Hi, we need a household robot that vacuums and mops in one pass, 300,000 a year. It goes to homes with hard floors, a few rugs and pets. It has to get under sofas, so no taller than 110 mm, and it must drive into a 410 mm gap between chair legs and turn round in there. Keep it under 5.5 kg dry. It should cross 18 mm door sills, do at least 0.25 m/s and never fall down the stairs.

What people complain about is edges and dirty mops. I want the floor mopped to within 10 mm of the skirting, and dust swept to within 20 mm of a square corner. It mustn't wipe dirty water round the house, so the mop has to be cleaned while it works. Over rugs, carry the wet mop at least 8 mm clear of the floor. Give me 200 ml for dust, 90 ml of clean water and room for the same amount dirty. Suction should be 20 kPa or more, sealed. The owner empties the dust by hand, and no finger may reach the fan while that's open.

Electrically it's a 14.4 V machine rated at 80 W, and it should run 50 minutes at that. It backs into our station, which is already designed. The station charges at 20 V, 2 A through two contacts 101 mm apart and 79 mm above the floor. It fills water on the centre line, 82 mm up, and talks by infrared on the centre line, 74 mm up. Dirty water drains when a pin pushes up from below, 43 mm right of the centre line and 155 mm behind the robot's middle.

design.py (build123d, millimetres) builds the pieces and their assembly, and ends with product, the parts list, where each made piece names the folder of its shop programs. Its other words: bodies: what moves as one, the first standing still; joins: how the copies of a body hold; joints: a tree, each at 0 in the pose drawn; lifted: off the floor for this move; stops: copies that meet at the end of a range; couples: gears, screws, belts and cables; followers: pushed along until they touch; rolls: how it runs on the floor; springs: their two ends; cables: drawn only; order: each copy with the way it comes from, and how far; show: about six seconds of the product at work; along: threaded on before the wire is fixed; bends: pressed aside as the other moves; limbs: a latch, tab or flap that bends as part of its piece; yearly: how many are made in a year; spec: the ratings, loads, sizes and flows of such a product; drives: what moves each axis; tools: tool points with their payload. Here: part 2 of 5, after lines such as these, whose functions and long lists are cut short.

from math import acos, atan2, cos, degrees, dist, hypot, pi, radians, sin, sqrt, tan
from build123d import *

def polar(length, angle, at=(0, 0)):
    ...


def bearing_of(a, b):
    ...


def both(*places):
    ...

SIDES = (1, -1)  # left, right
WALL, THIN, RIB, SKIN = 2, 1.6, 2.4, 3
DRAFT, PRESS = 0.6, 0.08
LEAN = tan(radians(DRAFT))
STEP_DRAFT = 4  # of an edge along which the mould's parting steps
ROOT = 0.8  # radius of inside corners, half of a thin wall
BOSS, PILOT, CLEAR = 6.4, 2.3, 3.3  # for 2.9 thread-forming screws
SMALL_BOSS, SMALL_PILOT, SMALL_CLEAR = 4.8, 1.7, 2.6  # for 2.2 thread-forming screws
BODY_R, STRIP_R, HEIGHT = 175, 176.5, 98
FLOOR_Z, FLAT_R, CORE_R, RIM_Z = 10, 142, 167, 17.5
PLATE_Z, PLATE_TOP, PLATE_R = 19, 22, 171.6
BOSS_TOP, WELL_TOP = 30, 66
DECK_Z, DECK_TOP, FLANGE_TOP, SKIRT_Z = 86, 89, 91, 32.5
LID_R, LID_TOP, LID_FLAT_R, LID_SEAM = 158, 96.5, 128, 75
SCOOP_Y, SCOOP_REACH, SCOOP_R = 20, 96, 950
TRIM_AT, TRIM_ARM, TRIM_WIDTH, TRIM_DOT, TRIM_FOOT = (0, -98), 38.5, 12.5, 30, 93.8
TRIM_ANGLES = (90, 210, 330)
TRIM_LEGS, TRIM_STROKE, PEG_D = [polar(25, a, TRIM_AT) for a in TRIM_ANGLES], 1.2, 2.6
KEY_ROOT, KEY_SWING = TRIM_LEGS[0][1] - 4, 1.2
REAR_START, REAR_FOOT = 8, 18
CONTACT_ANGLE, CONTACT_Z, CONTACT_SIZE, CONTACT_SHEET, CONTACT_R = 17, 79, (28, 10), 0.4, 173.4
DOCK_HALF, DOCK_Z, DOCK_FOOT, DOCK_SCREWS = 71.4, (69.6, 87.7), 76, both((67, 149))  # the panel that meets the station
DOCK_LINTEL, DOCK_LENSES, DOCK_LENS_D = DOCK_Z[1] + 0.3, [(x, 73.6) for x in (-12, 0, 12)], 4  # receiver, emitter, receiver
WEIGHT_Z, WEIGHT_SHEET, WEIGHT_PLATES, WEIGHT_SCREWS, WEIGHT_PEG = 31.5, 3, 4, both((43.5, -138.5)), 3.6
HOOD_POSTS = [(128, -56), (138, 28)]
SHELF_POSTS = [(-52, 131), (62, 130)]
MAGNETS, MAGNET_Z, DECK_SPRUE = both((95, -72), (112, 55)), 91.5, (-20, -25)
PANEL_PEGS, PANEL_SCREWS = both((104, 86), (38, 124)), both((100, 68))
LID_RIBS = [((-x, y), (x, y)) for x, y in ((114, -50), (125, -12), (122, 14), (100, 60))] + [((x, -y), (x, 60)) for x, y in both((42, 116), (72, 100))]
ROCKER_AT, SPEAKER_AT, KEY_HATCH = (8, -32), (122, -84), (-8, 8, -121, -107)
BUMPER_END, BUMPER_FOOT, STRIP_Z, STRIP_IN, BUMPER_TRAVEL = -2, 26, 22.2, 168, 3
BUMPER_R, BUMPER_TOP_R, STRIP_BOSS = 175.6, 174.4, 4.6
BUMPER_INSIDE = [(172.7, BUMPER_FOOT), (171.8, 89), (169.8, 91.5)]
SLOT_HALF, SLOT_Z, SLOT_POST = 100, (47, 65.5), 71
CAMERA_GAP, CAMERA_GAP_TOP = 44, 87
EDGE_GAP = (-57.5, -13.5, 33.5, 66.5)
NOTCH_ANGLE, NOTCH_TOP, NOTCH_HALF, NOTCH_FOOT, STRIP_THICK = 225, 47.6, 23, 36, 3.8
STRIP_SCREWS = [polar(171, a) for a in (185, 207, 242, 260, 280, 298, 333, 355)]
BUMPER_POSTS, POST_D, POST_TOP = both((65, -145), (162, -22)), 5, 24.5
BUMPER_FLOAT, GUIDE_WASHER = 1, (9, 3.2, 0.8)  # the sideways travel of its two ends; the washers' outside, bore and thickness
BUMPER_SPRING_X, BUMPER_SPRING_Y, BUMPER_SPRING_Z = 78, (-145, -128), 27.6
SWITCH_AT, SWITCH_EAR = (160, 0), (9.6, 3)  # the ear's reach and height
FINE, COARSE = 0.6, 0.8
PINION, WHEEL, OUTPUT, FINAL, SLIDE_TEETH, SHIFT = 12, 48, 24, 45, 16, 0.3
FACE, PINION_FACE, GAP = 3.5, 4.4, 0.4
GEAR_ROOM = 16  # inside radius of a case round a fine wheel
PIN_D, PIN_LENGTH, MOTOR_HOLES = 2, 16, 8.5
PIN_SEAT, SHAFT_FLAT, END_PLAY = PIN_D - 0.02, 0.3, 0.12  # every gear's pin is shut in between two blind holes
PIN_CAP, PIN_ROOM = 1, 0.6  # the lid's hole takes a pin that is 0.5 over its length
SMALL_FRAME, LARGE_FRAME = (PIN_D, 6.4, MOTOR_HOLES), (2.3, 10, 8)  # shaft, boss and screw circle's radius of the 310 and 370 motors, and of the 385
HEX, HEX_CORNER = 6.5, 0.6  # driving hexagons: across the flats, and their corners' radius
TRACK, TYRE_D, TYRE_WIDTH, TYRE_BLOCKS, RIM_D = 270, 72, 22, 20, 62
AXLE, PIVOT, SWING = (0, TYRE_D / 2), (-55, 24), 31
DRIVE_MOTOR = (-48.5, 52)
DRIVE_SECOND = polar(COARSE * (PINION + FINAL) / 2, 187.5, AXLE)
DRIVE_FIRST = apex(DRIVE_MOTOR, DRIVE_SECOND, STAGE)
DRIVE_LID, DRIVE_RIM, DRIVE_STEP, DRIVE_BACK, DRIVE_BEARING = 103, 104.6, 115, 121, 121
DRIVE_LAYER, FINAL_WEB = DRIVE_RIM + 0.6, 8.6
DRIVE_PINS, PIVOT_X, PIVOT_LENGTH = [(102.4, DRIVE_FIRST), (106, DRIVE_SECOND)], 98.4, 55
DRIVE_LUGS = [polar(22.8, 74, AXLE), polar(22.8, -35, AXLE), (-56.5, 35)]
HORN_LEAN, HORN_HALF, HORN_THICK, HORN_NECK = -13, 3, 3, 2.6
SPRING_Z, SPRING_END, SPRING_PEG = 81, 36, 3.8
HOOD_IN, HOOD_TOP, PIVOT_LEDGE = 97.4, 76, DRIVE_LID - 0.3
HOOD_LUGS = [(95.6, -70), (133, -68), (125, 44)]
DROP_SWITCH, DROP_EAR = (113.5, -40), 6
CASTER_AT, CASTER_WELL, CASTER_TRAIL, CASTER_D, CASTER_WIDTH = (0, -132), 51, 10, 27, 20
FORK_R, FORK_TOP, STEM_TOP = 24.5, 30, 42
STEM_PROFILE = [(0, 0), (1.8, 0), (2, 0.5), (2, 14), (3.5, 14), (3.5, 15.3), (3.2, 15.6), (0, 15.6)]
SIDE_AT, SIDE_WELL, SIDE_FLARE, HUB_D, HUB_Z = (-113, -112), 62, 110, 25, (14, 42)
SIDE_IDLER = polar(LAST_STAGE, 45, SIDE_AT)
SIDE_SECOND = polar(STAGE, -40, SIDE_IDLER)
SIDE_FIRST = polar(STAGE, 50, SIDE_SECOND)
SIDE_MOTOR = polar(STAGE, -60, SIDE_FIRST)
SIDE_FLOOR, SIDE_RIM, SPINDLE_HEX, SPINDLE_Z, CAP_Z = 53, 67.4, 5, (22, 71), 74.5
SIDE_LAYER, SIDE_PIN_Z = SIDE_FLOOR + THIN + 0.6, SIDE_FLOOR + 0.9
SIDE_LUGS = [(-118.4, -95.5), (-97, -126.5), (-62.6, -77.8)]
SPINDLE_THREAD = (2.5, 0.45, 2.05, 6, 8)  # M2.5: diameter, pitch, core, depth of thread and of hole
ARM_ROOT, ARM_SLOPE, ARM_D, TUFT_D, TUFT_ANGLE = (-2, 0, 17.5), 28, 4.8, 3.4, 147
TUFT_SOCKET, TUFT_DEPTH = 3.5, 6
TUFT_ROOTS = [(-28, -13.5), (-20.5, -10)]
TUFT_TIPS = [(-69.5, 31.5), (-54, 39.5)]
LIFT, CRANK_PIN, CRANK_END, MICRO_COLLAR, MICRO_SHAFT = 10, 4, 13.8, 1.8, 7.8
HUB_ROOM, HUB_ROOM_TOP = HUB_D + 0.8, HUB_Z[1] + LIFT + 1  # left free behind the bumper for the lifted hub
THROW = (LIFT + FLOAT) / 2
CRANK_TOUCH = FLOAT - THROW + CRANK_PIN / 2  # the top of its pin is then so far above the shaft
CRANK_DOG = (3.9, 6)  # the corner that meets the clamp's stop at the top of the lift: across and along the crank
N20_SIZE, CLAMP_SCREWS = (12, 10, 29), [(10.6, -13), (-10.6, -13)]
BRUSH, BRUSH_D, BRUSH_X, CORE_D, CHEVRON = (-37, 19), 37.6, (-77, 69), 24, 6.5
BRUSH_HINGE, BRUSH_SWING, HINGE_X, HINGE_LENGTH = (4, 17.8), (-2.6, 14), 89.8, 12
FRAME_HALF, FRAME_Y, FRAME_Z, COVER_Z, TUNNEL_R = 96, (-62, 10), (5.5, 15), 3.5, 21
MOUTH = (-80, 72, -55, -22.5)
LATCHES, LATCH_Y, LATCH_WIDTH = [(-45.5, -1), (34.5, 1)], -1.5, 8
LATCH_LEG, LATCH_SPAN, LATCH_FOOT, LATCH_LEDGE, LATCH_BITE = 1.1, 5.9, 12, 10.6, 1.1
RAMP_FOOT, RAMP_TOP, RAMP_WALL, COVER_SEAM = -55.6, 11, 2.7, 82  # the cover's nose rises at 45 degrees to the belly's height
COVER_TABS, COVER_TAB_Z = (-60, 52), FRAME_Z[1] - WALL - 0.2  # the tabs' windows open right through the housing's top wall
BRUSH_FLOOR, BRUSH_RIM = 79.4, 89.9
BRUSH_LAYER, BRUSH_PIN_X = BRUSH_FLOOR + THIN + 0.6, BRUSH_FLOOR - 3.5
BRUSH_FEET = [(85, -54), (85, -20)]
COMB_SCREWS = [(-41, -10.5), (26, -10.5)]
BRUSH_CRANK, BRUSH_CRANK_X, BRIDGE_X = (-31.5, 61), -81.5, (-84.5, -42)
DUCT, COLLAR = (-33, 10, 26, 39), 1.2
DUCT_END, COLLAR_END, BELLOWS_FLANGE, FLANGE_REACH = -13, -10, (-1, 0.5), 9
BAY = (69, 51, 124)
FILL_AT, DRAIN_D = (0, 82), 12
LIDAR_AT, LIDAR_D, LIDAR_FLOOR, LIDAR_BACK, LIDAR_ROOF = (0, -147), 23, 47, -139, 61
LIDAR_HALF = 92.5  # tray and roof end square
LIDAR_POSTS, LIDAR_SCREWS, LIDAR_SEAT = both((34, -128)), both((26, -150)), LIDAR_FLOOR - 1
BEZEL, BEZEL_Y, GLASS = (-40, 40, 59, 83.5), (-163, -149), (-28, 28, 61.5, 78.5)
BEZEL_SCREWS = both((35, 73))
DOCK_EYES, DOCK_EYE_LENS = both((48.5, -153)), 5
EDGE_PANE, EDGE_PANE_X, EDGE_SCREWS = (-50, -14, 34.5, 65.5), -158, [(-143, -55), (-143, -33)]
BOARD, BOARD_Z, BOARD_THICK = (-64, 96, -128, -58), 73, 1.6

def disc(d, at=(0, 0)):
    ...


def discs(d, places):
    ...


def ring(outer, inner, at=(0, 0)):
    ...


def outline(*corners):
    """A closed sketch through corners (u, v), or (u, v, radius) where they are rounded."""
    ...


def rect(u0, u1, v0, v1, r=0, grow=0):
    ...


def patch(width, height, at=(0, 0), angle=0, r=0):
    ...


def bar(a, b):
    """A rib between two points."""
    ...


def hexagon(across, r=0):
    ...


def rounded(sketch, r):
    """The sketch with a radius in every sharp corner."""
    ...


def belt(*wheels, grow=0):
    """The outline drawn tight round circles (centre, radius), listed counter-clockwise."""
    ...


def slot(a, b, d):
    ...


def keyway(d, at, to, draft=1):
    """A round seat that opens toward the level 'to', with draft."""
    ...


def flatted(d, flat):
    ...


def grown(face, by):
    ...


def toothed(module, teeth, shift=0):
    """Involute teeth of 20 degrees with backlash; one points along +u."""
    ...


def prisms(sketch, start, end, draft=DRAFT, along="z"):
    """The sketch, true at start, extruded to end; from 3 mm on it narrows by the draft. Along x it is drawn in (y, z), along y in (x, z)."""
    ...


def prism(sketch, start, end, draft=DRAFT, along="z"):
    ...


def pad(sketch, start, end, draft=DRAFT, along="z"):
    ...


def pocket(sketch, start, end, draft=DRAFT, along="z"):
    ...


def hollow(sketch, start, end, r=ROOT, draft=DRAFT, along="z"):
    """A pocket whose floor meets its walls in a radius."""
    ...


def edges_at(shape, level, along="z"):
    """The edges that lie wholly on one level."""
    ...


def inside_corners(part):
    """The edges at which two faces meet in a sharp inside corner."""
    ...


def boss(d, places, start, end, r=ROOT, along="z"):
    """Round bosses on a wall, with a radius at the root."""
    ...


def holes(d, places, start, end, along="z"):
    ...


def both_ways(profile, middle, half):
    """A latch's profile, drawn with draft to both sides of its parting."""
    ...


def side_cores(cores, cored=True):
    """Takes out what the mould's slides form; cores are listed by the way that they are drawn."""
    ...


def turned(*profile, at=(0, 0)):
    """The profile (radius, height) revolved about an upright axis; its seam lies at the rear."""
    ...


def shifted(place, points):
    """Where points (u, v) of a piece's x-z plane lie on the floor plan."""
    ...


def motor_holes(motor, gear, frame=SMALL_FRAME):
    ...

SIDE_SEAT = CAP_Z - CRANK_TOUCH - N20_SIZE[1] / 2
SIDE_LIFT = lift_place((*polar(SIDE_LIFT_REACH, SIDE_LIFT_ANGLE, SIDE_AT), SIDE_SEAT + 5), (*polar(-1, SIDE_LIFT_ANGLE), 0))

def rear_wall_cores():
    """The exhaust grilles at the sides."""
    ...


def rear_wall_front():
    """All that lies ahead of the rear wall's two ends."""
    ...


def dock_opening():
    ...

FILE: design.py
def make_rear_wall(cored=True):
    _, bay_front, bay_back = BAY
    tabs = both(HOOD_POSTS[1]) + SHELF_POSTS
    skin = [(BODY_R, REAR_FOOT), (174.1, HEIGHT, 1.6), (171.2, HEIGHT, 1), (167, 92.4, 12), (LID_R + 2, FLANGE_TOP), (150.1, FLANGE_TOP), (150, DECK_TOP)]
    with BuildPart() as part:
        add(turned(*skin, (CORE_R + 0.5, DECK_TOP), (168.2, 90.6, ROOT), (171.3, 92.4, ROOT), (172.1, REAR_FOOT)).rotate(Axis.Z, 180))
        add([end & turned(*skin, (150, REAR_FOOT)).rotate(Axis.Z, 180) for side in SIDES
            for end in prisms(rect(side * (CORE_R + 0.6), side * 180, REAR_START - 5, REAR_START + WALL), 96, REAR_FOOT - 1, DRAFT * 1.01)])
        pad([outline((side * 168.4, REAR_START + 1.6), (side * 173, REAR_START + 1.6), (side * 173, REAR_START + 6.4)) for side in SIDES], 92.8, PLATE_TOP + 0.5)
        add(rear_wall_front(), mode=Mode.SUBTRACT)
        pad([slot(at, polar(153, bearing_of((0, 0), at)), 10) for at in tabs], DECK_TOP, FLANGE_TOP, 3)
        holes(CLEAR, tabs, DECK_TOP, FLANGE_TOP)
        pocket(outline((bay_front - 0.5, 10), (bay_back + 0.5, 10), (bay_back - 0.3, 70, 4), (bay_front + 0.3, 70, 4)), -100, -180, 0, "x")
        pocket(dock_opening(), 140, 180, 0, "y")
        side_cores(rear_wall_cores(), cored)
    return part.part


def dock_panel_cores():
    """The seats of the fill valve, the infrared lenses and the charging contacts, whose leads and plug pass the windows behind them."""
    seats = prisms([disc(7, FILL_AT)] + discs(DOCK_LENS_D + 0.1, DOCK_LENSES), 178, 170, 0, "y")
    for angle in (90 - CONTACT_ANGLE, 90 + CONTACT_ANGLE):
        at = (polar(CONTACT_R, angle)[0], CONTACT_Z)
        seat = prism(patch(CONTACT_SIZE[0], CONTACT_SIZE[1] + 0.6, at, r=1.5), 150, 178, 0, "y") & prism(patch(30, 60, polar(CONTACT_R + 15, angle), angle), 60, 95, 0)
        seats.append(seat + prism(patch(8, 5.4, at, r=1), 161, 175, 0, "y"))
    return {"+Y": seats}


def make_dock_panel(cored=True):
    """It is screwed to the chassis, wired and piped before the deck goes on; the rear wall then comes down round it."""
    (low, high), plan = DOCK_Z, rect(-DOCK_HALF, DOCK_HALF, 140, 180)
    wall = turned((171.6, low), (174.3, low), (174.4, DOCK_FOOT), (174.25, high), (171.7, high), (171.5, DOCK_FOOT)).rotate(Axis.Z, 180)
    with BuildPart() as part:
        add([wall & prism(plan, DOCK_FOOT, z) for z in DOCK_Z])
        pad([slot(at, (at[0], 170), 5.6) & disc(346) for at in DOCK_SCREWS], DOCK_FOOT, DOCK_FOOT + WALL)
        holes(SMALL_CLEAR, DOCK_SCREWS, DOCK_FOOT, DOCK_FOOT + WALL)
        side_cores(dock_panel_cores(), cored)
    return part.part


def notch_profile(drop=0):
    """The arch over the side brush, across its direction."""
    lean = (NOTCH_FOOT - NOTCH_HALF) / (NOTCH_TOP - BUMPER_FOOT)
    half = lambda z: NOTCH_HALF + (NOTCH_TOP - z) * lean - drop * hypot(1, lean)
    top, foot = NOTCH_TOP - drop, BUMPER_FOOT - drop
    return outline((-60, 5), (60, 5), (60, foot), (half(foot), foot, 3 + drop), (half(top), top, 6.5 - drop), (-half(top), top, 6.5 - drop),
        (-half(foot), foot, 3 + drop), (-60, foot))


def notch(drop=0):
    return prism(notch_profile(drop), 140, 185, 0, "x").rotate(Axis.Z, NOTCH_ANGLE)


def hub_relief():
    """A hollow behind the arch, so that the bumper has its whole travel while the side brush is lifted."""
    pocket(disc(HUB_ROOM, (SIDE_AT[0], SIDE_AT[1] - BUMPER_TRAVEL)), NOTCH_TOP - STRIP_THICK, HUB_ROOM_TOP)


def bumper_cores():
    """The slot for lidar and camera, with its two posts, and the edge sensor's window."""
    slot_low, slot_high = SLOT_Z
    front = outline((-SLOT_HALF, slot_low, 3), (SLOT_HALF, slot_low, 3), (SLOT_HALF, slot_high, 3), (CAMERA_GAP, slot_high, 2), (CAMERA_GAP, CAMERA_GAP_TOP, 3.5),
        (-CAMERA_GAP, CAMERA_GAP_TOP, 3.5), (-CAMERA_GAP, slot_high, 2), (-SLOT_HALF, slot_high, 3))
    return {"-Y": prisms(grown(front, 0.5) - [rect(x - 0.8, x + 0.8, 40, 70) for x, _ in both((SLOT_POST, 0))], -178, -135, 0.8, "y"),
        "-X": prisms(rect(*EDGE_GAP, 4, grow=1.2), -177, -160, 5, "x")}


def make_bumper(cored=True):
    with BuildPart() as part:
        add(turned((BUMPER_R, BUMPER_FOOT), (BUMPER_TOP_R, HEIGHT, 1.2), (172.2, HEIGHT, 0.6), (169.8, 93.2), *BUMPER_INSIDE[::-1]))
        pocket(rect(-190, 190, BUMPER_END, 190), BUMPER_FOOT - 1, HEIGHT + 1, -DRAFT)
        add(turned((186.9, 89), (195, 89), (195, 100), (182.1, 100), at=(0, 12)), mode=Mode.SUBTRACT)  # the brow leans back over the camera
        skin = turned((0, BUMPER_FOOT), (174.5, BUMPER_FOOT), (174.4, 35), (0, 35))
        add([boss & skin for x, y in STRIP_SCREWS for boss in prisms(belt(((x, y), SMALL_BOSS / 2), ((x, y - 28), SMALL_BOSS / 2 + 0.4)), BUMPER_FOOT, BUMPER_FOOT + STRIP_BOSS, 3)])
        holes(SMALL_PILOT, STRIP_SCREWS, BUMPER_FOOT, BUMPER_FOOT + STRIP_BOSS)
        add(notch(), mode=Mode.SUBTRACT)
        hub_relief()
        side_cores(bumper_cores(), cored)
    return part.part


def guide_window(at, r):
    """A V round a rear post; the springs centre the bumper in its point. A push on a flank swings the bumper about its front posts,
    and the V sends that flank back into its switch."""
    slack = r - POST_D / 2 if r < POST_D / 2 + 0.1 else 0
    corners = [(0, slack), (-BUMPER_FLOAT, BUMPER_FLOAT), (-BUMPER_FLOAT, BUMPER_TRAVEL - slack), (BUMPER_FLOAT, BUMPER_TRAVEL - slack), (BUMPER_FLOAT, BUMPER_FLOAT)]
    return belt(*[((at[0] + aside, at[1] - ahead), r) for aside, ahead in corners])


def make_bumper_strip():
    front_tabs = [outline((side * 58, -138.5), (side * 72, -138.5), (side * 72, BUMPER_SPRING_Y[0] + 5), (side * 84, BUMPER_SPRING_Y[0] + 5), (side * 84, -149.6),
        (side * 58, -161)) for side in SIDES]
    side_tabs = [rect(side * 155.5, side * 169, -32, -9, 2) for side in SIDES]
    tab_top = STRIP_Z + WALL
    with BuildPart() as part:
        add(turned((STRIP_IN, STRIP_Z), (STRIP_R, STRIP_Z), (STRIP_R - 0.05, BUMPER_FOOT), (STRIP_IN + 0.05, BUMPER_FOOT)))
        add(prism(notch_profile(), 140, 185, 0, "x").rotate(Axis.Z, NOTCH_ANGLE) & turned((171.5, BUMPER_FOOT - 1),
            (STRIP_R - 0.05 * (BUMPER_FOOT - 1 - STRIP_Z) / STRIP_THICK, BUMPER_FOOT - 1), (STRIP_R - 0.05 * (50 - STRIP_Z) / STRIP_THICK, 50), (171.9, 50)))
        add(notch(STRIP_THICK), mode=Mode.SUBTRACT)
        hub_relief()
        pocket(rect(-190, 190, BUMPER_END, 190), STRIP_Z, BUMPER_FOOT, -DRAFT)
        pad(front_tabs + side_tabs, STRIP_Z, tab_top)
        seats = [rect(x - 5.2, x + 5.2, BUMPER_SPRING_Y[0] - WALL, BUMPER_SPRING_Y[0] + 4) - rect(x - 3.4, x + 3.4, BUMPER_SPRING_Y[0], -130)
            for x, _ in both((BUMPER_SPRING_X, 0))]
        add(prisms(seats, tab_top, 31) + prisms([rect(x - 0.8, x + 0.8, -14, -6) for x, _ in both(SWITCH_AT)], STRIP_Z, 30))  # spring seats and switch flags
        slots = [rect(x - POST_D / 2 - 0.2, x + POST_D / 2 + 0.2, y - POST_D / 2 - BUMPER_TRAVEL, y + POST_D / 2, POST_D / 2) for x, y in BUMPER_POSTS[:2]]
        pocket(slots + [guide_window(at, POST_D / 2 + 0.06) for at in BUMPER_POSTS[2:]], STRIP_Z, tab_top)
        pocket([guide_window(at, GUIDE_WASHER[0] / 2 + 0.3) for at in BUMPER_POSTS[2:]], BUMPER_FOOT, tab_top)  # room for the washers
        add(prisms(discs(4.6, STRIP_SCREWS), STRIP_Z, STRIP_Z + 1.9) + prisms(discs(SMALL_CLEAR, STRIP_SCREWS), STRIP_Z + 1.9, BUMPER_FOOT), mode=Mode.SUBTRACT)
    return part.part


def trim_outline(grow=0):
    half, corners = TRIM_WIDTH / 2 + grow, []
    for a in TRIM_ANGLES:
        tip = polar(TRIM_ARM + grow, a, TRIM_AT)
        corners += [(*polar(half - 0.4, a - 90, tip), half - 0.8), (*polar(half - 0.4, a + 90, tip), half - 0.8),
            (*polar((half + 0.8) / sin(radians(60)), a + 60, TRIM_AT), 7 - grow)]
    return outline(*corners)


def crown(inset=0, radius=LID_R):
    """The cushion shape of the top."""
    return turned((0, FLANGE_TOP), (radius - inset, FLANGE_TOP), (radius - inset - 1.4, 94.2 - inset * 0.85, 3 - inset * 0.8), (LID_FLAT_R + 10, LID_TOP - inset, 160),
        (0, LID_TOP - inset))


def make_top_cover():
    with BuildPart() as part:
        add(crown())
        add(crown(SKIN) - prism(rect(-170, 170, LID_SEAM - THIN, 170), FLANGE_TOP - 1, LID_TOP, -DRAFT), mode=Mode.SUBTRACT)
        pocket(rect(-170, 170, LID_SEAM, 170), FLANGE_TOP, HEIGHT, -DRAFT)
        pocket(trim_outline(0.5), LID_TOP - SKIN, LID_TOP, 0)
        pocket(trim_outline(2.2), LID_TOP, LID_TOP - 1, 55)
        pocket(discs(8, both(HOOD_POSTS[1])) + [patch(20, 14, ROCKER_AT, r=2)], FLANGE_TOP + 1.4, 94.3)  # room for screw heads and the switch
        pad([bar(a, b) for a, b in LID_RIBS], LID_TOP - WALL, FLANGE_TOP)
        pad(discs(8.6, MAGNETS), LID_TOP - SKIN, MAGNET_Z)
        holes(6.1, MAGNETS, MAGNET_Z, LID_TOP - WALL)
    return part.part


def make_rear_panel():
    sink = sqrt(SCOOP_R**2 - SCOOP_REACH**2)
    cap = lambda r: Solid.revolve(Face(Wire([Edge.make_three_point_arc((0, 0, -r), (0, r * sin(0.07), -r * cos(0.07)), (0, r * sin(0.14), -r * cos(0.14))),
        *Wire.make_polygon([(0, r * sin(0.14), -r * cos(0.14)), (0, 0, -r * cos(0.14)), (0, 0, -r)], close=False).edges()])), 360, Axis.Z)
    scoop = lambda inset: cap(SCOOP_R + inset).rotate(Axis.Z, 180).moved(Pos(0, SCOOP_Y, LID_TOP + sink))
    with BuildPart() as part:
        add(crown(0, LID_R + 1.5) - scoop(0))  # finger scoop behind the lid
        add(crown(SKIN, LID_R + 1.5) - scoop(SKIN), mode=Mode.SUBTRACT)
        pocket(discs(8, SHELF_POSTS), FLANGE_TOP + 1, 93.7)  # room for screw heads
        pad([rect(x - 4.5, x + 4.5, y - 4, LID_SEAM + 2.6, 1) for x, y in PANEL_SCREWS], LID_TOP - WALL, DECK_TOP)  # feet for two screws under the top cover
        pocket(rect(-170, 170, -170, LID_SEAM + 0.4), FLANGE_TOP, HEIGHT, -DRAFT)
        holes(SMALL_CLEAR, PANEL_SCREWS, DECK_TOP, FLANGE_TOP)
        pad(discs(4.8, PANEL_PEGS), LID_TOP - 1.6, DECK_TOP)
        pad(discs(PEG_D, PANEL_PEGS), DECK_TOP, DECK_Z + 0.2)
    return part.part


def make_button_trim():
    """The start key. It stands on its rear leg and springs down onto the switch; the other two guide it, and stop it well past the click."""
    top, foot = LID_TOP - 0.2, TRIM_FOOT
    with BuildPart() as part:
        pad(trim_outline(), foot, top)
        fillet(part.edges().group_by(Axis.Z)[-1], 0.7)
        pocket(trim_outline(-1.4) + rect(-9, 9, KEY_ROOT + 1, KEY_ROOT - 10), foot, top - 1.4)  # a bare web bends
        add(prisms(disc(5, TRIM_LEGS[0]), top - 1.4, DECK_TOP) + prisms(discs(4, TRIM_LEGS[1:]), top - 1.4, DECK_TOP + TRIM_STROKE)
            + prisms(disc(2.6, TRIM_AT), top - 1.4, DECK_TOP + BOARD_THICK + 1.7))  # legs and plunger
        pad(discs(PEG_D, TRIM_LEGS), DECK_TOP + TRIM_STROKE, DECK_Z + 1)
        holes(1.2, [polar(TRIM_DOT, a, TRIM_AT) for a in TRIM_ANGLES], foot, top)  # microphone holes
    return part.part


def make_contact():
    with BuildPart() as part:
        pad(patch(*CONTACT_SIZE, r=1.5), 0, CONTACT_SHEET)
    return part.part


def lidar_plan(grow=0):
    return (disc(2 * CORE_R - 1) & rect(-LIDAR_HALF, LIDAR_HALF, -180, LIDAR_BACK + grow)) + disc(LIDAR_D + 10 + 2 * grow, LIDAR_AT)


def make_lidar_tray():
    low = LIDAR_FLOOR - WALL
    with BuildPart() as part:
        webs = [slot(at, (at[0], LIDAR_BACK), 9.6) for at in LIDAR_POSTS]
        pad(lidar_plan(WALL), low, LIDAR_ROOF, 1)
        hollow(rect(-110, 110, -180, LIDAR_BACK) + disc(LIDAR_D + 10, LIDAR_AT), LIDAR_ROOF, LIDAR_FLOOR, draft=1)
        pad(webs, low, LIDAR_FLOOR, 2)
        pad(discs(7, LIDAR_POSTS), LIDAR_FLOOR, LIDAR_ROOF)
        pad(discs(SMALL_BOSS, LIDAR_SCREWS), low, low - 4)
        pocket(discs(CLEAR + 0.2, LIDAR_POSTS), low, LIDAR_ROOF)
        pocket(discs(BOSS + 0.2, LIDAR_POSTS) + discs(6.2, WEIGHT_SCREWS), low, LIDAR_SEAT)
        holes(SMALL_PILOT, LIDAR_SCREWS, low - 4, LIDAR_FLOOR - 0.9)
        holes(LIDAR_D + 4.4, [LIDAR_AT], low, LIDAR_FLOOR)
    return part.part


def make_lidar_roof():
    with BuildPart() as part:
        plan = lidar_plan(WALL) + rect(-40, 40, LIDAR_BACK, -123.5, 4) - rect(BEZEL[0] - 0.5, BEZEL[1] + 0.5, -180, BEZEL_Y[1] + 0.3)
        pad(plan, LIDAR_ROOF, LIDAR_ROOF + WALL)
        holes(CLEAR, LIDAR_POSTS, LIDAR_ROOF, LIDAR_ROOF + WALL)
        holes(DOCK_EYE_LENS + 0.1, DOCK_EYES, LIDAR_ROOF, LIDAR_ROOF + WALL)
    return part.part


def make_camera_bezel():
    front, back = BEZEL_Y
    with BuildPart() as part:
        pad(rect(*BEZEL, 3), back, front, along="y")
        fillet(part.edges().group_by(Axis.Y)[0], 0.8)
        hollow(rect(*BEZEL, 1.4, grow=-THIN), back, front + 2.6, along="y")
        pad(discs(SMALL_BOSS, BEZEL_SCREWS), front + 2.6, back - 2, along="y")
        holes(SMALL_PILOT, BEZEL_SCREWS, back - 2, back - 8.5, "y")
        pocket(rect(*GLASS, 2, grow=0.4), front, front + 1.4, along="y")
        pocket([patch(13, 11, (x, 70), r=2) for x in (-18, 0, 18)], front + 1.4, front + 2.6, along="y")
    return part.part


def make_camera_window():
    with BuildPart() as part:
        pad(rect(*GLASS, 1.8), BEZEL_Y[0] + 1.4, BEZEL_Y[0] + 0.2, along="y")
    return part.part


def make_edge_window():
    with BuildPart() as part:
        # a pane at the bottom of a flared hood, which reaches out to the bumper
        add(prism(rect(*EDGE_GAP, 3, grow=1.4), EDGE_PANE_X + 1.2, -172, along="x") & prism(disc(2 * 169.4), 20, 80, 0))
        hollow(rect(*EDGE_PANE, 2, grow=0.5), -172, EDGE_PANE_X, ROOT, 2, "x")
    return part.part


# ---------------------------------------------------------------- gears


def pinion_for(bore):
    with BuildPart() as part:
        pad(toothed(FINE, PINION, SHIFT) - flatted(bore, bore - SHAFT_FLAT), 0, 4, 0)
    return part.part


def make_motor_pinion():
    return pinion_for(SMALL_FRAME[0] + 0.05)


def make_brush_pinion():
    """It is nylon, which runs quietly on the acetal wheel at the brush motor's speed, and is pressed onto the shaft's flat."""
    return pinion_for(LARGE_FRAME[0] - PRESS)


def compound_gear(module, pinion_face):
    with BuildPart() as part:
        pad(toothed(FINE, WHEEL, -SHIFT), 0, FACE, 0)
        pocket(ring(23, 14), FACE, 1.8)
        pad(toothed(module, PINION, SHIFT), FACE, FACE + pinion_face, 0)
        holes(PIN_D + 0.2, [(0, 0)], 0, FACE + pinion_face)
    return part.part


def make_first_gear():
    return compound_gear(FINE, PINION_FACE)


def make_second_gear():
    return compound_gear(COARSE, DRIVE_BACK - THIN - END_PLAY - (DRIVE_LAYER + 2 * FACE + GAP))


def make_idler_gear():
    with BuildPart() as part:
        pad(toothed(FINE, WHEEL, -SHIFT), 0, PINION_FACE - GAP, 0)
        pocket(ring(23, 6.4), PINION_FACE - GAP, 1.8)
        holes(PIN_D + 0.2, [(0, 0)], 0, PINION_FACE)
    return part.part


def make_final_gear():
    """The wheel's gear and axle; z = 0 is the gear case's rim."""
    low, high, seat = FINAL_WEB, DRIVE_BACK - THIN - 0.4 - DRIVE_RIM, DRIVE_BEARING - DRIVE_RIM
    with BuildPart() as part:
        pad(toothed(COARSE, FINAL, -SHIFT), low, high, 0)
        pocket(ring(29, 10), high, low + 2.2)
        pad(disc(10), high, seat, 2)
        pad(disc(8 + PRESS), seat, seat + 5, 0)
        pad(hexagon(HEX, HEX_CORNER), seat + 5, seat + 13)
        pad(disc(8), low, 0.7, 0)
        pocket(disc(4.6), 0.7, seat + 3)
        holes(PILOT, [(0, 0)], seat + 3, seat + 13)
    return part.part


def make_brush_gear():
    """The brush's gear and driving hexagon; z = 0 is the gear case's back."""
    low = BRUSH_LAYER - BRUSH_FLOOR + FACE + GAP
    high = low + PINION_FACE - GAP
    with BuildPart() as part:
        pad(toothed(FINE, OUTPUT, SHIFT), low, high, 0)
        pad(disc(10), low, 5)
        pad(disc(8 + PRESS), 5, 0, 0)
        pad(hexagon(HEX, HEX_CORNER), 0, -14)
        pad(disc(7), high, high + GAP + THIN, 0)
        pocket(disc(4), high + GAP + THIN, -12)
    return part.part


def make_side_gear():
    low = SIDE_LAYER + 2 * (FACE + GAP)
    with BuildPart() as part:
        pad(toothed(FINE, OUTPUT, SHIFT), low, low + PINION_FACE - GAP, 0)
        pad(disc(9.6), low - 4.5, SIDE_RIM + THIN, 0)
        pocket(hexagon(SPINDLE_HEX + 0.2), low - 4.5, SIDE_RIM + THIN, 0)
    return part.part


def make_slide_pinion():
    with BuildPart() as part:
        pad(toothed(COARSE, SLIDE_TEETH), 2.6, MICRO_SHAFT, 0)
        pad(disc(8), 2.6, MICRO_COLLAR)
        pocket(flatted(3 - PRESS, 2.5 - PRESS), MICRO_COLLAR, MICRO_SHAFT, 0)
    return part.part


def make_lift_crank():
    """Its dog meets the motor clamp with the pin straight up. The motor stalls there, and the controller counts down from that place."""
    pin, (across, along) = (0, -THROW), CRANK_DOG
    with BuildPart() as part:
        pad(belt(((0, 0), 3.6), (pin, CRANK_PIN / 2 + 0.3)), MICRO_SHAFT, 4.8)
        pad(outline((0, 0), (0, -along), (across, -along), (3.3, 0)), MICRO_SHAFT, MICRO_COLLAR)
        pad(disc(7), 4.8, MICRO_COLLAR)
        pad(disc(CRANK_PIN, pin), MICRO_SHAFT, CRANK_END, 0)
        pocket(flatted(3 - PRESS, 2.5 - PRESS), MICRO_COLLAR, MICRO_SHAFT, 0)
    return part.part


def micro_clamp(stop):
    width, height, length = N20_SIZE
    seat, roof = -height / 2, height / 2 + ROOT
    with BuildPart() as part:
        pad(rect(-width / 2, width / 2, -length, 0, 1.4, grow=1.5), seat, roof + THIN, along="y")
        pad(slot(*CLAMP_SCREWS, 6), seat, seat + WALL, along="y")
        fillet(edges_at(part, seat + WALL, "y").filter_by(Axis.Z), ROOT)
        if stop:
            pad(rect(-width / 2 - 1.5, (CRANK_DOG[1] - seat + 3.3) * LEAN - CRANK_DOG[0], -1, 4.5), seat, roof + THIN, along="y")
        hollow(rect(-width / 2, width / 2, -length, 0, grow=0.15), seat, roof, along="y")
        pad(discs(6, [(0, -4.5), (0, 4.5 - length)]), roof, -seat, 60, "y")  # they bear on the motor, whose edges so clear the radii
        holes(SMALL_CLEAR, CLAMP_SCREWS, seat, seat + WALL, "y")
        pocket(keyway(4.4, (0, 0), seat - 2, 2 * STEP_DRAFT), -1, 2, 0)
        pocket(keyway(6, (0, 0), seat - 2, 2 * STEP_DRAFT), -length + 1, -length - 2, 0)
    return part.part


def make_motor_clamp():
    return micro_clamp(True)


def make_slide_clamp():
    return micro_clamp(False)


# ---------------------------------------------------------------- drive wheels and caster


def drive_plan(grow=0):
    return belt((PIVOT, 2.9), (DRIVE_SECOND, GEAR_ROOM), (AXLE, 19.8), (DRIVE_FIRST, GEAR_ROOM), (DRIVE_MOTOR, 11.8), grow=grow)

def horn_edge(z, lean, side):
    """Where the arm's horn passes the height z, on its front (-1) or rear (1) edge."""
    return PIVOT[0] + (z - PIVOT[1]) * tan(radians(lean)) + side * HORN_HALF / cos(radians(lean))


HORN_FRONT, HORN_BACK = horn_edge(HOOD_TOP, HORN_LEAN, -1), horn_edge(HOOD_TOP, HORN_LEAN, 1)
NECK_Y, PIVOT_SEAT = HORN_BACK - 3.2, PIVOT_X + 2.4
SPRING_START = NECK_Y - 0.9
HORN_SWUNG = polar(dist(PIVOT, (HORN_BACK, HOOD_TOP)), bearing_of(PIVOT, (HORN_BACK, HOOD_TOP)) - SWING, PIVOT)
HORN_STOP = HORN_SWUNG[0] + (HOOD_TOP - HORN_SWUNG[1]) * tan(radians(SWING))


def make_left_gear_case():
    deep = lambda grow: belt((DRIVE_SECOND, 6.6), (AXLE, 19.6), grow=grow)
    step_in = DRIVE_STEP - THIN
    low, top = SPRING_Z - 1, SPRING_Z + 2.8
    hook = [(HORN_BACK, low - 1), (NECK_Y + HORN_NECK, low), (NECK_Y + HORN_NECK, top, 1.2), (NECK_Y - 1, top, 0.5), (NECK_Y - 1, SPRING_Z + 1.2),
        (NECK_Y, SPRING_Z + 0.7), (NECK_Y, low), (HORN_FRONT, low - 0.6)]  # for the spring's loop
    horn = outline((horn_edge(56, HORN_LEAN, -1) + 5, 52), (-48, 62), (horn_edge(70, HORN_LEAN, 1), 70), (HORN_BACK, HOOD_TOP), *hook, (HORN_FRONT, HOOD_TOP),
        (horn_edge(62, HORN_LEAN, -1), 62))
    with BuildPart() as part:
        pad(drive_plan(THIN + WALL), DRIVE_RIM, DRIVE_STEP, along="x")
        pad([deep(THIN), disc(8.6, PIVOT)], DRIVE_STEP, DRIVE_BACK, along="x")
        fillet(part.faces().filter_by(Axis.X).sort_by(Axis.X)[1].inner_wires().edges(), ROOT)
        add(prism(drive_plan(THIN), DRIVE_RIM, DRIVE_BACK, along="x"), mode=Mode.INTERSECT)
        pad(horn, DRIVE_RIM, DRIVE_RIM + HORN_THICK, along="x")
        pad(discs(SMALL_BOSS, DRIVE_LUGS[:2]), DRIVE_RIM, DRIVE_RIM + 6, along="x")
        pad(disc(8.6, PIVOT), DRIVE_STEP, DRIVE_BACK + 2, along="x")
        boss(19.6, [AXLE], DRIVE_BACK, DRIVE_BEARING + 5, along="x")
        for (x, at), wall in zip(DRIVE_PINS, (DRIVE_STEP, DRIVE_BACK)):
            boss(5, [at], wall, x + PIN_LENGTH + PIN_CAP, along="x")
        room = drive_plan() - disc(8.6, PIVOT) - slot(DRIVE_LUGS[2], (-65, DRIVE_LUGS[2][1]), 6)
        hollow(rounded(room, 1), DRIVE_RIM, step_in, along="x")
        hollow(deep(0), step_in - ROOT, DRIVE_BACK - THIN, along="x")
        pad(disc(5, DRIVE_FIRST), step_in, DRIVE_LAYER + FACE + PINION_FACE + END_PLAY, along="x")
        add(prisms(discs(2.7, motor_holes(DRIVE_MOTOR, DRIVE_FIRST)) + [disc(6.5, DRIVE_MOTOR), disc(13.5, AXLE)], step_in - 1, DRIVE_BEARING + 1, 0, "x")
            + [prism(disc(PIN_SEAT, at), step_in - 1, x + PIN_LENGTH, 0, "x") for x, at in DRIVE_PINS]
            + prisms(disc(16 - PRESS, AXLE), DRIVE_BEARING, DRIVE_BEARING + 5, 0, "x")
            + [prism(disc(4, PIVOT), mouth, (DRIVE_RIM + DRIVE_STEP) / 2, 0.54, "x") for mouth in (DRIVE_RIM, DRIVE_STEP)]
            + prisms(disc(4.6, PIVOT), DRIVE_BACK + 2, DRIVE_STEP, along="x")
            + prisms(discs(SMALL_PILOT, DRIVE_LUGS), DRIVE_RIM, DRIVE_RIM + 6, 0, "x"), mode=Mode.SUBTRACT)
    return part.part


def make_right_gear_case():
    return mirror(make_left_gear_case(), Plane.YZ)


def make_left_gear_lid():
    second_face = DRIVE_LAYER + FACE + GAP
    with BuildPart() as part:
        pad(drive_plan(THIN) + discs(SMALL_BOSS, DRIVE_LUGS[:2]), DRIVE_RIM, DRIVE_LID, along="x")
        add(prisms(disc(5, DRIVE_FIRST), DRIVE_RIM, DRIVE_LAYER - END_PLAY, along="x") + prisms(disc(5, DRIVE_SECOND), DRIVE_RIM, second_face - END_PLAY, along="x")
            + prisms(disc(12, AXLE), DRIVE_RIM, DRIVE_RIM + 8.3, along="x")
            + prisms(disc(5, DRIVE_FIRST), DRIVE_LID, DRIVE_PINS[0][0] - PIN_ROOM - PIN_CAP, along="x"))
        add(prisms(discs(SMALL_CLEAR, DRIVE_LUGS) + [disc(4.2, PIVOT)], HOOD_IN, second_face, 0, "x")
            + [prism(disc(PIN_D + 0.1, at), x - PIN_ROOM, second_face, 0, "x") for x, at in DRIVE_PINS]
            + prisms(disc(8.25, AXLE), DRIVE_RIM, DRIVE_RIM + 8.3, 0, "x"), mode=Mode.SUBTRACT)
    return part.part


def make_right_gear_lid():
    return mirror(make_left_gear_lid(), Plane.YZ)


def make_left_hood():
    plan = outline((HOOD_IN, -73, 3.5), (122, -73, 3.5), (124, -65, 3), (152.3, -65, 5), (152.3, -17, 3.5), (149.6, -12, 3), (149.6, 41, 3.5), (HOOD_IN, 41, 3.5))
    horn_x = DRIVE_RIM + HORN_THICK / 2
    screws, pivot_end = [(-x, y) for x, y in EDGE_SCREWS] + [(DROP_SWITCH[0] + DROP_EAR, DROP_SWITCH[1])], PIVOT_X + PIVOT_LENGTH + 0.8
    with BuildPart() as part:
        pad(plan, PLATE_TOP, HOOD_TOP)
        pad(discs(BOSS + 0.8, HOOD_LUGS) + [rect(151, pivot_end + 1.2, PIVOT[0] - 4, PIVOT[0] + 4, 1)], PLATE_TOP, BOSS_TOP)
        hollow(grown(plan, -WALL), PLATE_TOP, HOOD_TOP - WALL)
        pad(discs(SMALL_BOSS, screws), HOOD_TOP - WALL, HOOD_TOP - 5)
        add(prism(outline((HOOD_IN + 1, PLATE_TOP), (PIVOT_SEAT - 0.1, PLATE_TOP), (PIVOT_SEAT + 0.45, HOOD_TOP - 1), (HOOD_IN + 1, HOOD_TOP - 1)), -70, 0, 0, "y")
            & prism(patch(20, 9, (HOOD_IN, PIVOT[0])), HOOD_TOP, PLATE_TOP))  # rib that bears on the pivot pin
        add(prisms(discs(BOSS, HOOD_POSTS), HOOD_TOP, DECK_Z) + prisms(disc(SPRING_PEG, (horn_x, SPRING_END - SPRING_PEG / 2 - 0.32)), HOOD_TOP, DECK_Z - 0.4))
        pocket(keyway(4.2, PIVOT, PLATE_Z - 2), PIVOT_X - 0.1, pivot_end, 0, "x")  # the pin is pressed in to a stop at its inner end; the longest one still fits
        add(prisms([rect(horn_x - 2.2, horn_x + 2.2, HORN_FRONT, HORN_STOP), rect(126, 135, -51.5, -28, 2)]
            + [disc(2.2, (DROP_SWITCH[0] - 1, DROP_SWITCH[1]))], HOOD_TOP - WALL, HOOD_TOP)
            + prisms(discs(PILOT, HOOD_LUGS), PLATE_TOP, BOSS_TOP, 0) + prisms(discs(PILOT, HOOD_POSTS), HOOD_TOP + 1, DECK_Z, 0)
            + prisms(discs(SMALL_PILOT, screws), HOOD_TOP - 5, HOOD_TOP, 0), mode=Mode.SUBTRACT)
    return part.part


def make_right_hood():
    return mirror(make_left_hood(), Plane.YZ)


HUB_SEAT = DRIVE_BEARING + 5 - TRACK / 2


def rim_profile():
    half, r = TYRE_WIDTH / 2, RIM_D / 2
    return [(r - 0.15, -half), (r, -1.2, ROOT), (r + 1, -1), (r + 1.02, 0), (r + 1, 1), (r, 1.2, ROOT), (r - 0.15, half)]


def make_wheel_hub():
    half, r = TYRE_WIDTH / 2, RIM_D / 2
    web, head = half - 3.5, HUB_SEAT + 10.2
    labyrinth = [(10.5, web, ROOT), (10.7, HUB_SEAT - 3), (11.8, HUB_SEAT - 3), (12, web, ROOT)]  # it keeps hair from the bearing
    with BuildPart() as part:
        add(turned((r - 1.9, -half), *rim_profile(), (r - 4, half), (r - 6, half - 1.5, 1), (3.5, half - 1.5), (3.3, head, 0.5), (0, head), (0, HUB_SEAT),
            (5.2, HUB_SEAT), (5.5, web, ROOT), *labyrinth, (r - 5.5, web), (r - 2.3, half - 2.2, 1)))
        spoke = prism(outline((-0.8, half - 1.8), (0.8, half - 1.8), (0.66, -3, 0.6), (-0.66, -3, 0.6)), 4.7, r - 1.3, 0, "x")
        add([spoke.rotate(Axis.Z, a) for a in range(0, 360, 60)])
        fillet(part.edges(Select.NEW), 0.6)
        pocket(hexagon(HEX + 0.1, HEX_CORNER), HUB_SEAT, HUB_SEAT + 8.2)
        holes(CLEAR, [(0, 0)], HUB_SEAT, half)
    return part.part


def make_tyre():
    half, r, pitch = TYRE_WIDTH / 2, TYRE_D / 2, 360 / TYRE_BLOCKS
    with BuildPart() as part:
        add(turned(*rim_profile(), (r - 2.2, half), (r - 2, 0), (r - 2.2, -half)))
        blocks = lambda turn: [disc(TYRE_D) & outline(*[polar(radius, turn + k * pitch + a) for radius, a in ((r - 3, -5.6), (r + 1, -4.4), (r + 1, 4.4), (r - 3, 5.6))])
            for k in range(TYRE_BLOCKS)]
        add(prisms(blocks(0), 0, half - 0.3) + prisms(blocks(pitch / 2), 0, -half + 0.3))
    return part.part


def make_caster_fork():
    half, axle_z = CASTER_WIDTH / 2, CASTER_D / 2
    bowl = lambda r: Solid.make_sphere(r, angle1=-90, angle2=0).rotate(Axis.Z, 90).moved(Pos(0, 0, FORK_TOP))
    well = lambda grow: rect(-half - 0.7, half + 0.7, -CASTER_TRAIL - axle_z - 8, -CASTER_TRAIL + axle_z + 0.8, 2 + grow, grow)
    with BuildPart() as part:
        add(bowl(FORK_R))
        pad([rect(side * (half + 1), side * (half + 5.3), -CASTER_TRAIL - 3.5, -CASTER_TRAIL + 3.5, 1) for side in SIDES], 17.5, axle_z - 2.4)
        add(bowl(FORK_R - WALL).cut(prism(well(WALL), 4, FORK_TOP + 1), prism(rect(-half - 5.8, half + 5.8, -20, -CASTER_TRAIL + 3), 4, 17.5)), mode=Mode.SUBTRACT)
        pocket(well(0), 4, FORK_TOP - WALL)
        pad(disc(8), FORK_TOP, 34)
        holes(4 - PRESS, [(0, 0)], FORK_TOP - WALL, 34)
        throat = outline(*[(-CASTER_TRAIL + side * width, z) for side in SIDES for width, z in ((1.3, axle_z), (1.3, axle_z - 1.4), (1.8, axle_z - 2.6), (1.8, 4))[::side]])
        pocket(disc(3.06, (-CASTER_TRAIL, axle_z - 0.03)) + throat, -half - 4.1, half + 4.1, 0, "x")  # the axle snaps in
    return part.part


def make_caster_wheel():
    half, r = CASTER_WIDTH / 2, CASTER_D / 2
    with BuildPart() as part:
        side = [(1.7, half + 0.2), (3.4, half + 0.2), (3.6, 1), (r - 3.7, 1), (r - 3.6, half), (r - 2.2, half), (r - 0.5, half - 3.5, 9)]
        add(turned((1.6, 0), *side, (r, 0), *[(c[0], -c[1], *c[2:]) for c in side[::-1]]))
    return part.part


def make_caster_stem():
    with BuildPart() as part:
        add(turned(*STEM_PROFILE))
    return part.part


# ---------------------------------------------------------------- side brush


def side_plan(grow=0):
    return belt((SIDE_AT, 8.4), (SIDE_SECOND, GEAR_ROOM), (SIDE_MOTOR, 11.6), (SIDE_FIRST, GEAR_ROOM), (SIDE_IDLER, GEAR_ROOM), grow=grow)


SIDE_PINS = [SIDE_FIRST, SIDE_SECOND, SIDE_IDLER]
SPINDLE_LENGTH = SPINDLE_Z[1] - SPINDLE_Z[0]


def make_side_case():
    floor, step = SIDE_FLOOR + THIN, FACE + GAP
    with BuildPart() as part:
        pad(side_plan(THIN) + discs(BOSS, SIDE_LUGS), SIDE_RIM, SIDE_FLOOR)
        hollow(rounded(side_plan() - discs(BOSS, SIDE_LUGS), 1.2), SIDE_RIM, floor)
        pad(disc(5, SIDE_PINS[0]), floor, SIDE_LAYER - END_PLAY)
        for k, at in enumerate(SIDE_PINS[1:], 1):
            boss(5, [at], floor, SIDE_LAYER + k * step - END_PLAY, 0.5)
        boss(13, [SIDE_AT], floor, SIDE_LAYER + 2 * step - END_PLAY, 0.6)
        pocket(disc(10, SIDE_AT), SIDE_LAYER + 2 * step - END_PLAY, floor)
        pad(disc(18, SIDE_AT), SIDE_FLOOR, HUB_Z[1] + LIFT)
        add(prisms(discs(PIN_SEAT, SIDE_PINS), SIDE_PIN_Z, SIDE_RIM, 0) + prisms(discs(CLEAR + 0.2, SIDE_LUGS), SIDE_RIM, SIDE_FLOOR)
            + prisms(discs(2.7, motor_holes(SIDE_MOTOR, SIDE_FIRST)) + [disc(6.5, SIDE_MOTOR), disc(6.6, SIDE_AT)], SIDE_FLOOR - 1, floor), mode=Mode.SUBTRACT)
    return part.part


def make_side_lid():
    top, screws, pin_end = SIDE_RIM + THIN, shifted(SIDE_LIFT, CLAMP_SCREWS), SIDE_PIN_Z + PIN_LENGTH + PIN_ROOM
    with BuildPart() as part:
        pad(side_plan(THIN) + discs(BOSS, SIDE_LUGS), SIDE_RIM, top)
        rails = [slot(*shifted(SIDE_LIFT, [(-7, v), (7, v)]), 2) for v in (-3, -25)]
        pad(discs(SMALL_BOSS, screws) + rails, top, SIDE_SEAT)
        pad(discs(4.6, SIDE_PINS), top, pin_end + PIN_CAP)
        for at, layer in zip(SIDE_PINS, (0, 1, 1)):  # thrust faces
            pad(disc(5, at), SIDE_RIM, SIDE_LAYER + layer * (FACE + GAP) + FACE + PINION_FACE + END_PLAY)
        add(prisms(discs(PIN_D + 0.1, SIDE_PINS), SIDE_LAYER, pin_end, 0) + prisms(discs(CLEAR, SIDE_LUGS) + [disc(9.85, SIDE_AT)], SIDE_RIM, top)
            + prisms(discs(SMALL_PILOT, screws), SIDE_RIM, SIDE_SEAT, 0), mode=Mode.SUBTRACT)
    return part.part


def make_spindle():
    thread, _, core, thread_depth, hole_depth = SPINDLE_THREAD
    with BuildPart() as part:
        pad(hexagon(SPINDLE_HEX), 0, SPINDLE_LENGTH, 0)
        for end, way in ((0, 1), (SPINDLE_LENGTH, -1)):
            holes(thread, [(0, 0)], end, end + way * thread_depth)
            holes(core, [(0, 0)], end, end + way * hole_depth)
    return part.part


def make_spindle_cap():
    with BuildPart() as part:
        pad(disc(19), CAP_Z, CAP_Z + WALL)
        pad(disc(8.4), CAP_Z, SIDE_RIM + THIN)
        pocket(hexagon(SPINDLE_HEX + 0.1), SIDE_RIM + THIN, SPINDLE_Z[1])
        pocket(disc(5.6), CAP_Z + WALL, SPINDLE_Z[1] + 1.5)
        holes(2.7, [(0, 0)], SPINDLE_Z[1], CAP_Z)
    return part.part


ARM_PLANE = Pos(ARM_ROOT) * Rot(0, -ARM_SLOPE, 0)


def rod(d, a, b):
    return Solid.make_cylinder(d / 2, (Vector(b) - Vector(a)).length, Plane(Vector(a), z_dir=Vector(b) - Vector(a)))


def make_side_brush(drilled=True):
    low, high = HUB_Z
    r, bend, flute_z = HUB_D / 2, 10.5, (22, 30)
    with BuildPart() as part:
        add(turned((0, low), (7.5, low, 3), (r - 0.6, flute_z[0] - 2, 7), (r - 0.4, flute_z[1]), (r - 0.15, flute_z[1]), (r, high), (0, high)))
        add([flute & prism(disc(HUB_D - 0.3), flute_z[1], low) for flute in prisms([disc(2.6, polar(r - 1.2, a)) for a in range(0, 360, 15)], flute_z[1], flute_z[0])])
        # the arm sweeps outward and down, and forks into two sockets
        turn = 270 - TUFT_ANGLE
        knee = polar(bend, -turn, (-bend, -8))
        sweep_path = Wire([Edge.make_line((0, -6), (0, -8)), Edge.make_three_point_arc((0, -8), polar(bend, -turn / 2, (-bend, -8)), knee)])
        arm = [Solid.sweep(Face(Wire.make_circle(ARM_D / 2, Plane((0, -6), z_dir=(0, -1, 0)))), sweep_path)]
        heels = [polar(-reach, TUFT_ANGLE, at) for at, reach in zip(TUFT_ROOTS, (13.5, 10.5))]
        arm += [rod(ARM_D + 0.4, heel, at) for heel, at in zip(heels, TUFT_ROOTS)] + [Solid.make_sphere(ARM_D / 2 + 0.35).moved(Location(heel)) for heel in heels]
        add([ARM_PLANE * piece for piece in arm])
        if drilled:
            add([ARM_PLANE * rod(TUFT_SOCKET, polar(-TUFT_DEPTH, TUFT_ANGLE, at), polar(1, TUFT_ANGLE, at)) for at in TUFT_ROOTS], mode=Mode.SUBTRACT)
        pocket(ring(HUB_D - 4, 10), high, flute_z[0] + 2)
        pocket(hexagon(SPINDLE_HEX - 0.1), SPINDLE_Z[0], high, -DRAFT)
        pocket(disc(5.8), low, SPINDLE_Z[0] - 2)
        holes(2.7, [(0, 0)], low, SPINDLE_Z[0])
    return part.part


def tuft(root, tip):
    """A bundle of nylon bristles, bent and spread where it meets the floor."""
    spot = lambda along: (ARM_PLANE * Pos(*polar(along, TUFT_ANGLE, root))).position
    start, mouth = spot(-TUFT_DEPTH), spot(1)
    run = (Vector(*tip, mouth.Z) - mouth).normalized()
    knee = mouth + run * 11
    stations = [(mouth - (mouth - start) * 0.1, mouth - start, 2.9, 2.9), (Vector(knee.X, knee.Y, 1.35), run, 4.2, 2.6), (Vector(*tip, 1.35), run, 7, 2.6)]
    strands = lambda width, height: Wire.make_polygon([((1 - 0.3 * (k % 2)) * width / 2 * cos(k * pi / 10), (1 - 0.3 * (k % 2)) * height / 2 * sin(k * pi / 10)) for k in range(20)])
    with BuildPart() as part:
        add(rod(TUFT_D, start, mouth))
        add(Solid.make_loft([Plane(at, x_dir=way.cross(Vector(0, 0, 1)), z_dir=way).location * strands(width, height) for at, way, width, height in stations], ruled=True))
    return part.part


def make_long_tuft():
    return tuft(TUFT_ROOTS[0], TUFT_TIPS[0])


def make_short_tuft():
    return tuft(TUFT_ROOTS[1], TUFT_TIPS[1])


# ---------------------------------------------------------------- main brush


def tunnel(radius, foot):
    return keyway(2 * radius, BRUSH, foot - 30) & rect(-80, 0, foot, 60)


def ramp(grow=0):
    """The brush cover's nose across the robot; with grow, the room that it takes from its neighbours."""
    front, back = FRAME_Y[0], RAMP_FOOT + RAMP_WALL + grow
    inside = [(back, COVER_Z), (back - RAMP_TOP + COVER_Z, RAMP_TOP)]
    return outline(*inside, (front - 2, RAMP_TOP), (front - 2, COVER_Z)) if grow else outline(*inside, (front, RAMP_TOP), (front, COVER_Z + RAMP_FOOT - front), (RAMP_FOOT, COVER_Z))


def brush_housing_cores():
    """The hinge's holes, the room under the finger that the crank lifts, the windows for the cover's tabs, and the suction duct with its collar."""
    hinge = lambda side: prisms(disc(4 - PRESS / 2, BRUSH_HINGE), side * 98, side * HINGE_X, 0, "x")
    gap = prisms(rect(-50.5, -16, 43, BRUSH_CRANK[1] + CRANK_TOUCH + 0.1, 1.5), -98, -89, along="x")
    windows = prisms([rect(x - 4.5, x + 4.5, COVER_TAB_Z, COVER_TAB_Z + 3.2) for x in COVER_TABS], FRAME_Y[0] - 0.5, FRAME_Y[0] + 4.6, along="y")
    plate, mouth = rect(DUCT[0] - SKIN, DUCT[1] + SKIN, FRAME_Z[1] + 0.6, 44), COLLAR_END + 0.5
    duct = prism(plate, mouth + 2, mouth, along="y").fuse(prism(plate - rect(*DUCT, 2 + COLLAR, COLLAR), mouth, DUCT_END, along="y"),
        prism(rect(*DUCT, 2), mouth, BRUSH[0] + 3, along="y"))
    return {"+X": hinge(1), "-X": hinge(-1) + gap, "-Y": windows, "+Y": [duct]}


def at_latches(start, end, half, r=0, grow=0):
    """A rectangle at each latch of the brush cover, measured outward from its barbed leg."""
    return [rect(x + way * start, x + way * end, LATCH_Y - half, LATCH_Y + half, r, grow) for x, way in LATCHES]


def make_brush_housing(cored=True):
    foot, top = FRAME_Z
    inner_end = MOUTH[1]
    pin_lugs = [rect(side * (HINGE_X - 1.2), side * (FRAME_HALF - 0.3), BRUSH_HINGE[0] - 4, BRUSH_HINGE[0] + 4) for side in SIDES]
    hook = outline((-54.5, 30), (-22, 30), (-22.4, 63, 1), (-54.1, 63, 3))
    with BuildPart() as part:
        add(prism(hook, -96, -88, 0, "x") & prism(rect(-94.4, -90.4, -60, -20), 30, 64))
        pad(rect(-FRAME_HALF, FRAME_HALF, *FRAME_Y, 3), foot, top)
        add(prism(tunnel(TUNNEL_R + WALL, top - 1), -100, 100, 0, "x") & prism(rect(-FRAME_HALF + 0.4, inner_end + WALL, -70, 0), top - 1, 45))
        fillet(inside_corners(part.part).filter_by(Axis.X).sort_by(Axis.Y)[-1], ROOT)
        pad(rect(DUCT[0] - WALL, DUCT[1] + WALL, BRUSH[0], COLLAR_END), top, DUCT[3] + 3.4)
        add([prism(keyway(7.4, BRUSH_HINGE, 5), -100, 100, 0, "x") & lug for lug in prisms(pin_lugs, top - 1, 23)] + prisms(discs(SMALL_BOSS, COMB_SCREWS), top, top + 3))
        hollow(rect(-FRAME_HALF, FRAME_HALF, *FRAME_Y, 1, grow=-WALL), foot, top - WALL)
        pocket([rect(x - 5, x + 5, FRAME_Y[0] + WALL, FRAME_Y[0] + 2 * WALL) for x in COVER_TABS]  # no radius behind the cover's tabs, nor at the gear case
            + [rect(FRAME_HALF - 2 * WALL, FRAME_HALF - WALL, BRUSH[0] - 14, BRUSH[0] + 14)], foot, top - WALL)
        vault = (prism(tunnel(TUNNEL_R, foot + 1), -100, 100, 0, "x") & prism(rect(-FRAME_HALF + WALL + 0.2, inner_end, -70, 0), top - WALL - 1.5, 45)).solid()
        left, *_, right = vault.faces().sort_by(Axis.X)
        add(vault.fillet(ROOT, left.edges().sort_by(Axis.Z)[1:] + right.edges().sort_by(Axis.Z)[1:]), mode=Mode.SUBTRACT)
        pocket(rect(BRUSH_FLOOR - 1.7, 100, BRUSH[0] - 11.6, BRUSH[0] + 11.6), top, foot, STEP_DRAFT)
        pocket(keyway(10, BRUSH, foot, 3 * STEP_DRAFT), inner_end - 1, BRUSH_FLOOR, 0, "x")
        pocket(ramp(0.1), -100, 100, 0, "x")
        side_cores(brush_housing_cores(), cored)
        half = LATCH_WIDTH / 2 + 0.3
        pad(at_latches(-1, 6, half + THIN), top - WALL, LATCH_LEDGE - 1.9, STEP_DRAFT)  # sunk ledges for the latches
        pocket(at_latches(-1, 4.4, half), top, LATCH_LEDGE)
        pocket(at_latches(-LATCH_SPAN - 0.7, LATCH_LEG / 2 + 0.2, half), top, foot, 0)
        add(prisms(discs(SMALL_CLEAR, BRUSH_FEET), top - WALL, top) + prisms(discs(SMALL_PILOT, COMB_SCREWS), top - WALL, top + 3, 0), mode=Mode.SUBTRACT)
    return part.part


def brush_cover_cores():
    """The room under the noses of the two front tabs."""
    return {"-Y": prisms([rect(x - 5, x + 5, RAMP_TOP, COVER_TAB_Z + 0.05) for x in COVER_TABS], FRAME_Y[0] - 1, FRAME_Y[0] + WALL + 0.2, 0, "y")}


def make_brush_cover(cored=True):
    foot, anchor, half = FRAME_Z[0], LATCH_LEG - LATCH_SPAN, LATCH_WIDTH / 2
    front, side = FRAME_Y[0] + WALL + 0.2, FRAME_HALF - WALL - 0.2
    root = RAMP_TOP - WALL
    tab = outline((front - 0.9, root + 1), (front + 1.4, root - 1), (front + 1.33, COVER_TAB_Z + 2.6), (front + 0.3, COVER_TAB_Z + 2.6), (front - 0.87, COVER_TAB_Z + 0.5))
    with BuildPart() as part:
        pad(rect(-FRAME_HALF, FRAME_HALF, *FRAME_Y, 3), foot, COVER_Z)
        chamfer(part.edges().group_by(Axis.Z)[0], 1)
        pocket(ramp(0.1) - rect(RAMP_FOOT, 0, 0, RAMP_TOP), -100, 100, 0, "x")
        add(prism(ramp(), -100, 100, 0, "x") & prism(rect(1 - FRAME_HALF, FRAME_HALF - 1, -70, 0), COVER_Z, RAMP_TOP))  # it lifts the unit onto rugs and sills
        pad(at_latches(-LATCH_FOOT, 18.5, 6, 1, THIN), foot, foot + 3)
        pad([rect(-side, -side + 1.4, -52, 4), rect(side - 1.4, side, -16, 4), rect(-30, 19, 6.4, 7.8)], foot, foot + 2.5)
        add([prism(tab, x - 5, x + 5, 0, "x") & prism(patch(8, 10, (x, front)), foot, COVER_TAB_Z + 3) for x in COVER_TABS])
        pad(rect(-90.2, -88.2, BRUSH[0] - 8, BRUSH[0] + 8), foot, foot + 10)  # keeps the bearing cap in
        pad([patch(11, 7, (x, LATCH_Y - 2), r=1.5) for x in (-76, -5, 66)] + [rect(x - 1.5, x + 1.5, -52, -21, 1) for x in (-89, 78)], COVER_Z, COVER_Z - 0.6)
        pocket(at_latches(anchor, 18.5, 6, 1), COVER_Z, foot + 1)
        pocket([outline((MOUTH[0], MOUTH[2], 9), (MOUTH[1], MOUTH[2], 9), (MOUTH[1], MOUTH[3], 1), (MOUTH[0], MOUTH[3], 1))], COVER_Z, foot + 1)
        pocket(discs(3, [(MOUTH[0] - 3, MOUTH[2] + 2), (MOUTH[1] + 1.5, MOUTH[2] + 2)]) + [rect(COVER_SEAM - 0.5, COVER_SEAM + 0.5, MOUTH[2] + 1, FRAME_Y[1] - 2)], COVER_Z, COVER_Z + 0.3)
        pocket(at_latches(-LATCH_FOOT - 0.6, anchor + 1, half + 0.1), COVER_Z, COVER_Z + 1.5)  # the latch's foot lies flush here
        pocket(at_latches(-LATCH_SPAN - 0.7, 2.1, half + 0.3), COVER_Z, foot + 3, 0)
        side_cores(brush_cover_cores(), cored)
    return part.part


def make_cover_latch():
    """A hairpin spring: one leg is cemented to the cover, the other carries the barb and the thumb pad."""
    half, low, top, catch = LATCH_LEG / 2, COVER_Z + 1, 17.1, LATCH_LEDGE + 0.05
    tip, anchor = half + 0.2 + LATCH_BITE, LATCH_LEG - LATCH_SPAN
    profile = outline((-half, low, 0.4), (9, low, 0.6), (9, low + 1.95), (half, low + 1.95), (half, catch), (tip, catch), (tip, catch + 0.4), (half, catch + 3), (half, top, 2.6),
        (-LATCH_SPAN, top, 2.6), (-LATCH_SPAN, COVER_Z + 1.5), (-LATCH_FOOT, COVER_Z + 1.5), (-LATCH_FOOT, COVER_Z), (anchor, COVER_Z, 0.6), (anchor, top - LATCH_LEG, 1.5),
        (-half, top - LATCH_LEG, 1.5))
    with BuildPart() as part:
        both_ways(profile, 0, LATCH_WIDTH / 2)
    return part.part


def make_brush_lip():
    with BuildPart() as part:
        pad(outline((0, 0), (0.4, -3), (1.4, -3), (4, 0)), MOUTH[0] - 6, MOUTH[1] + 3, 0, "x")
    return part.part
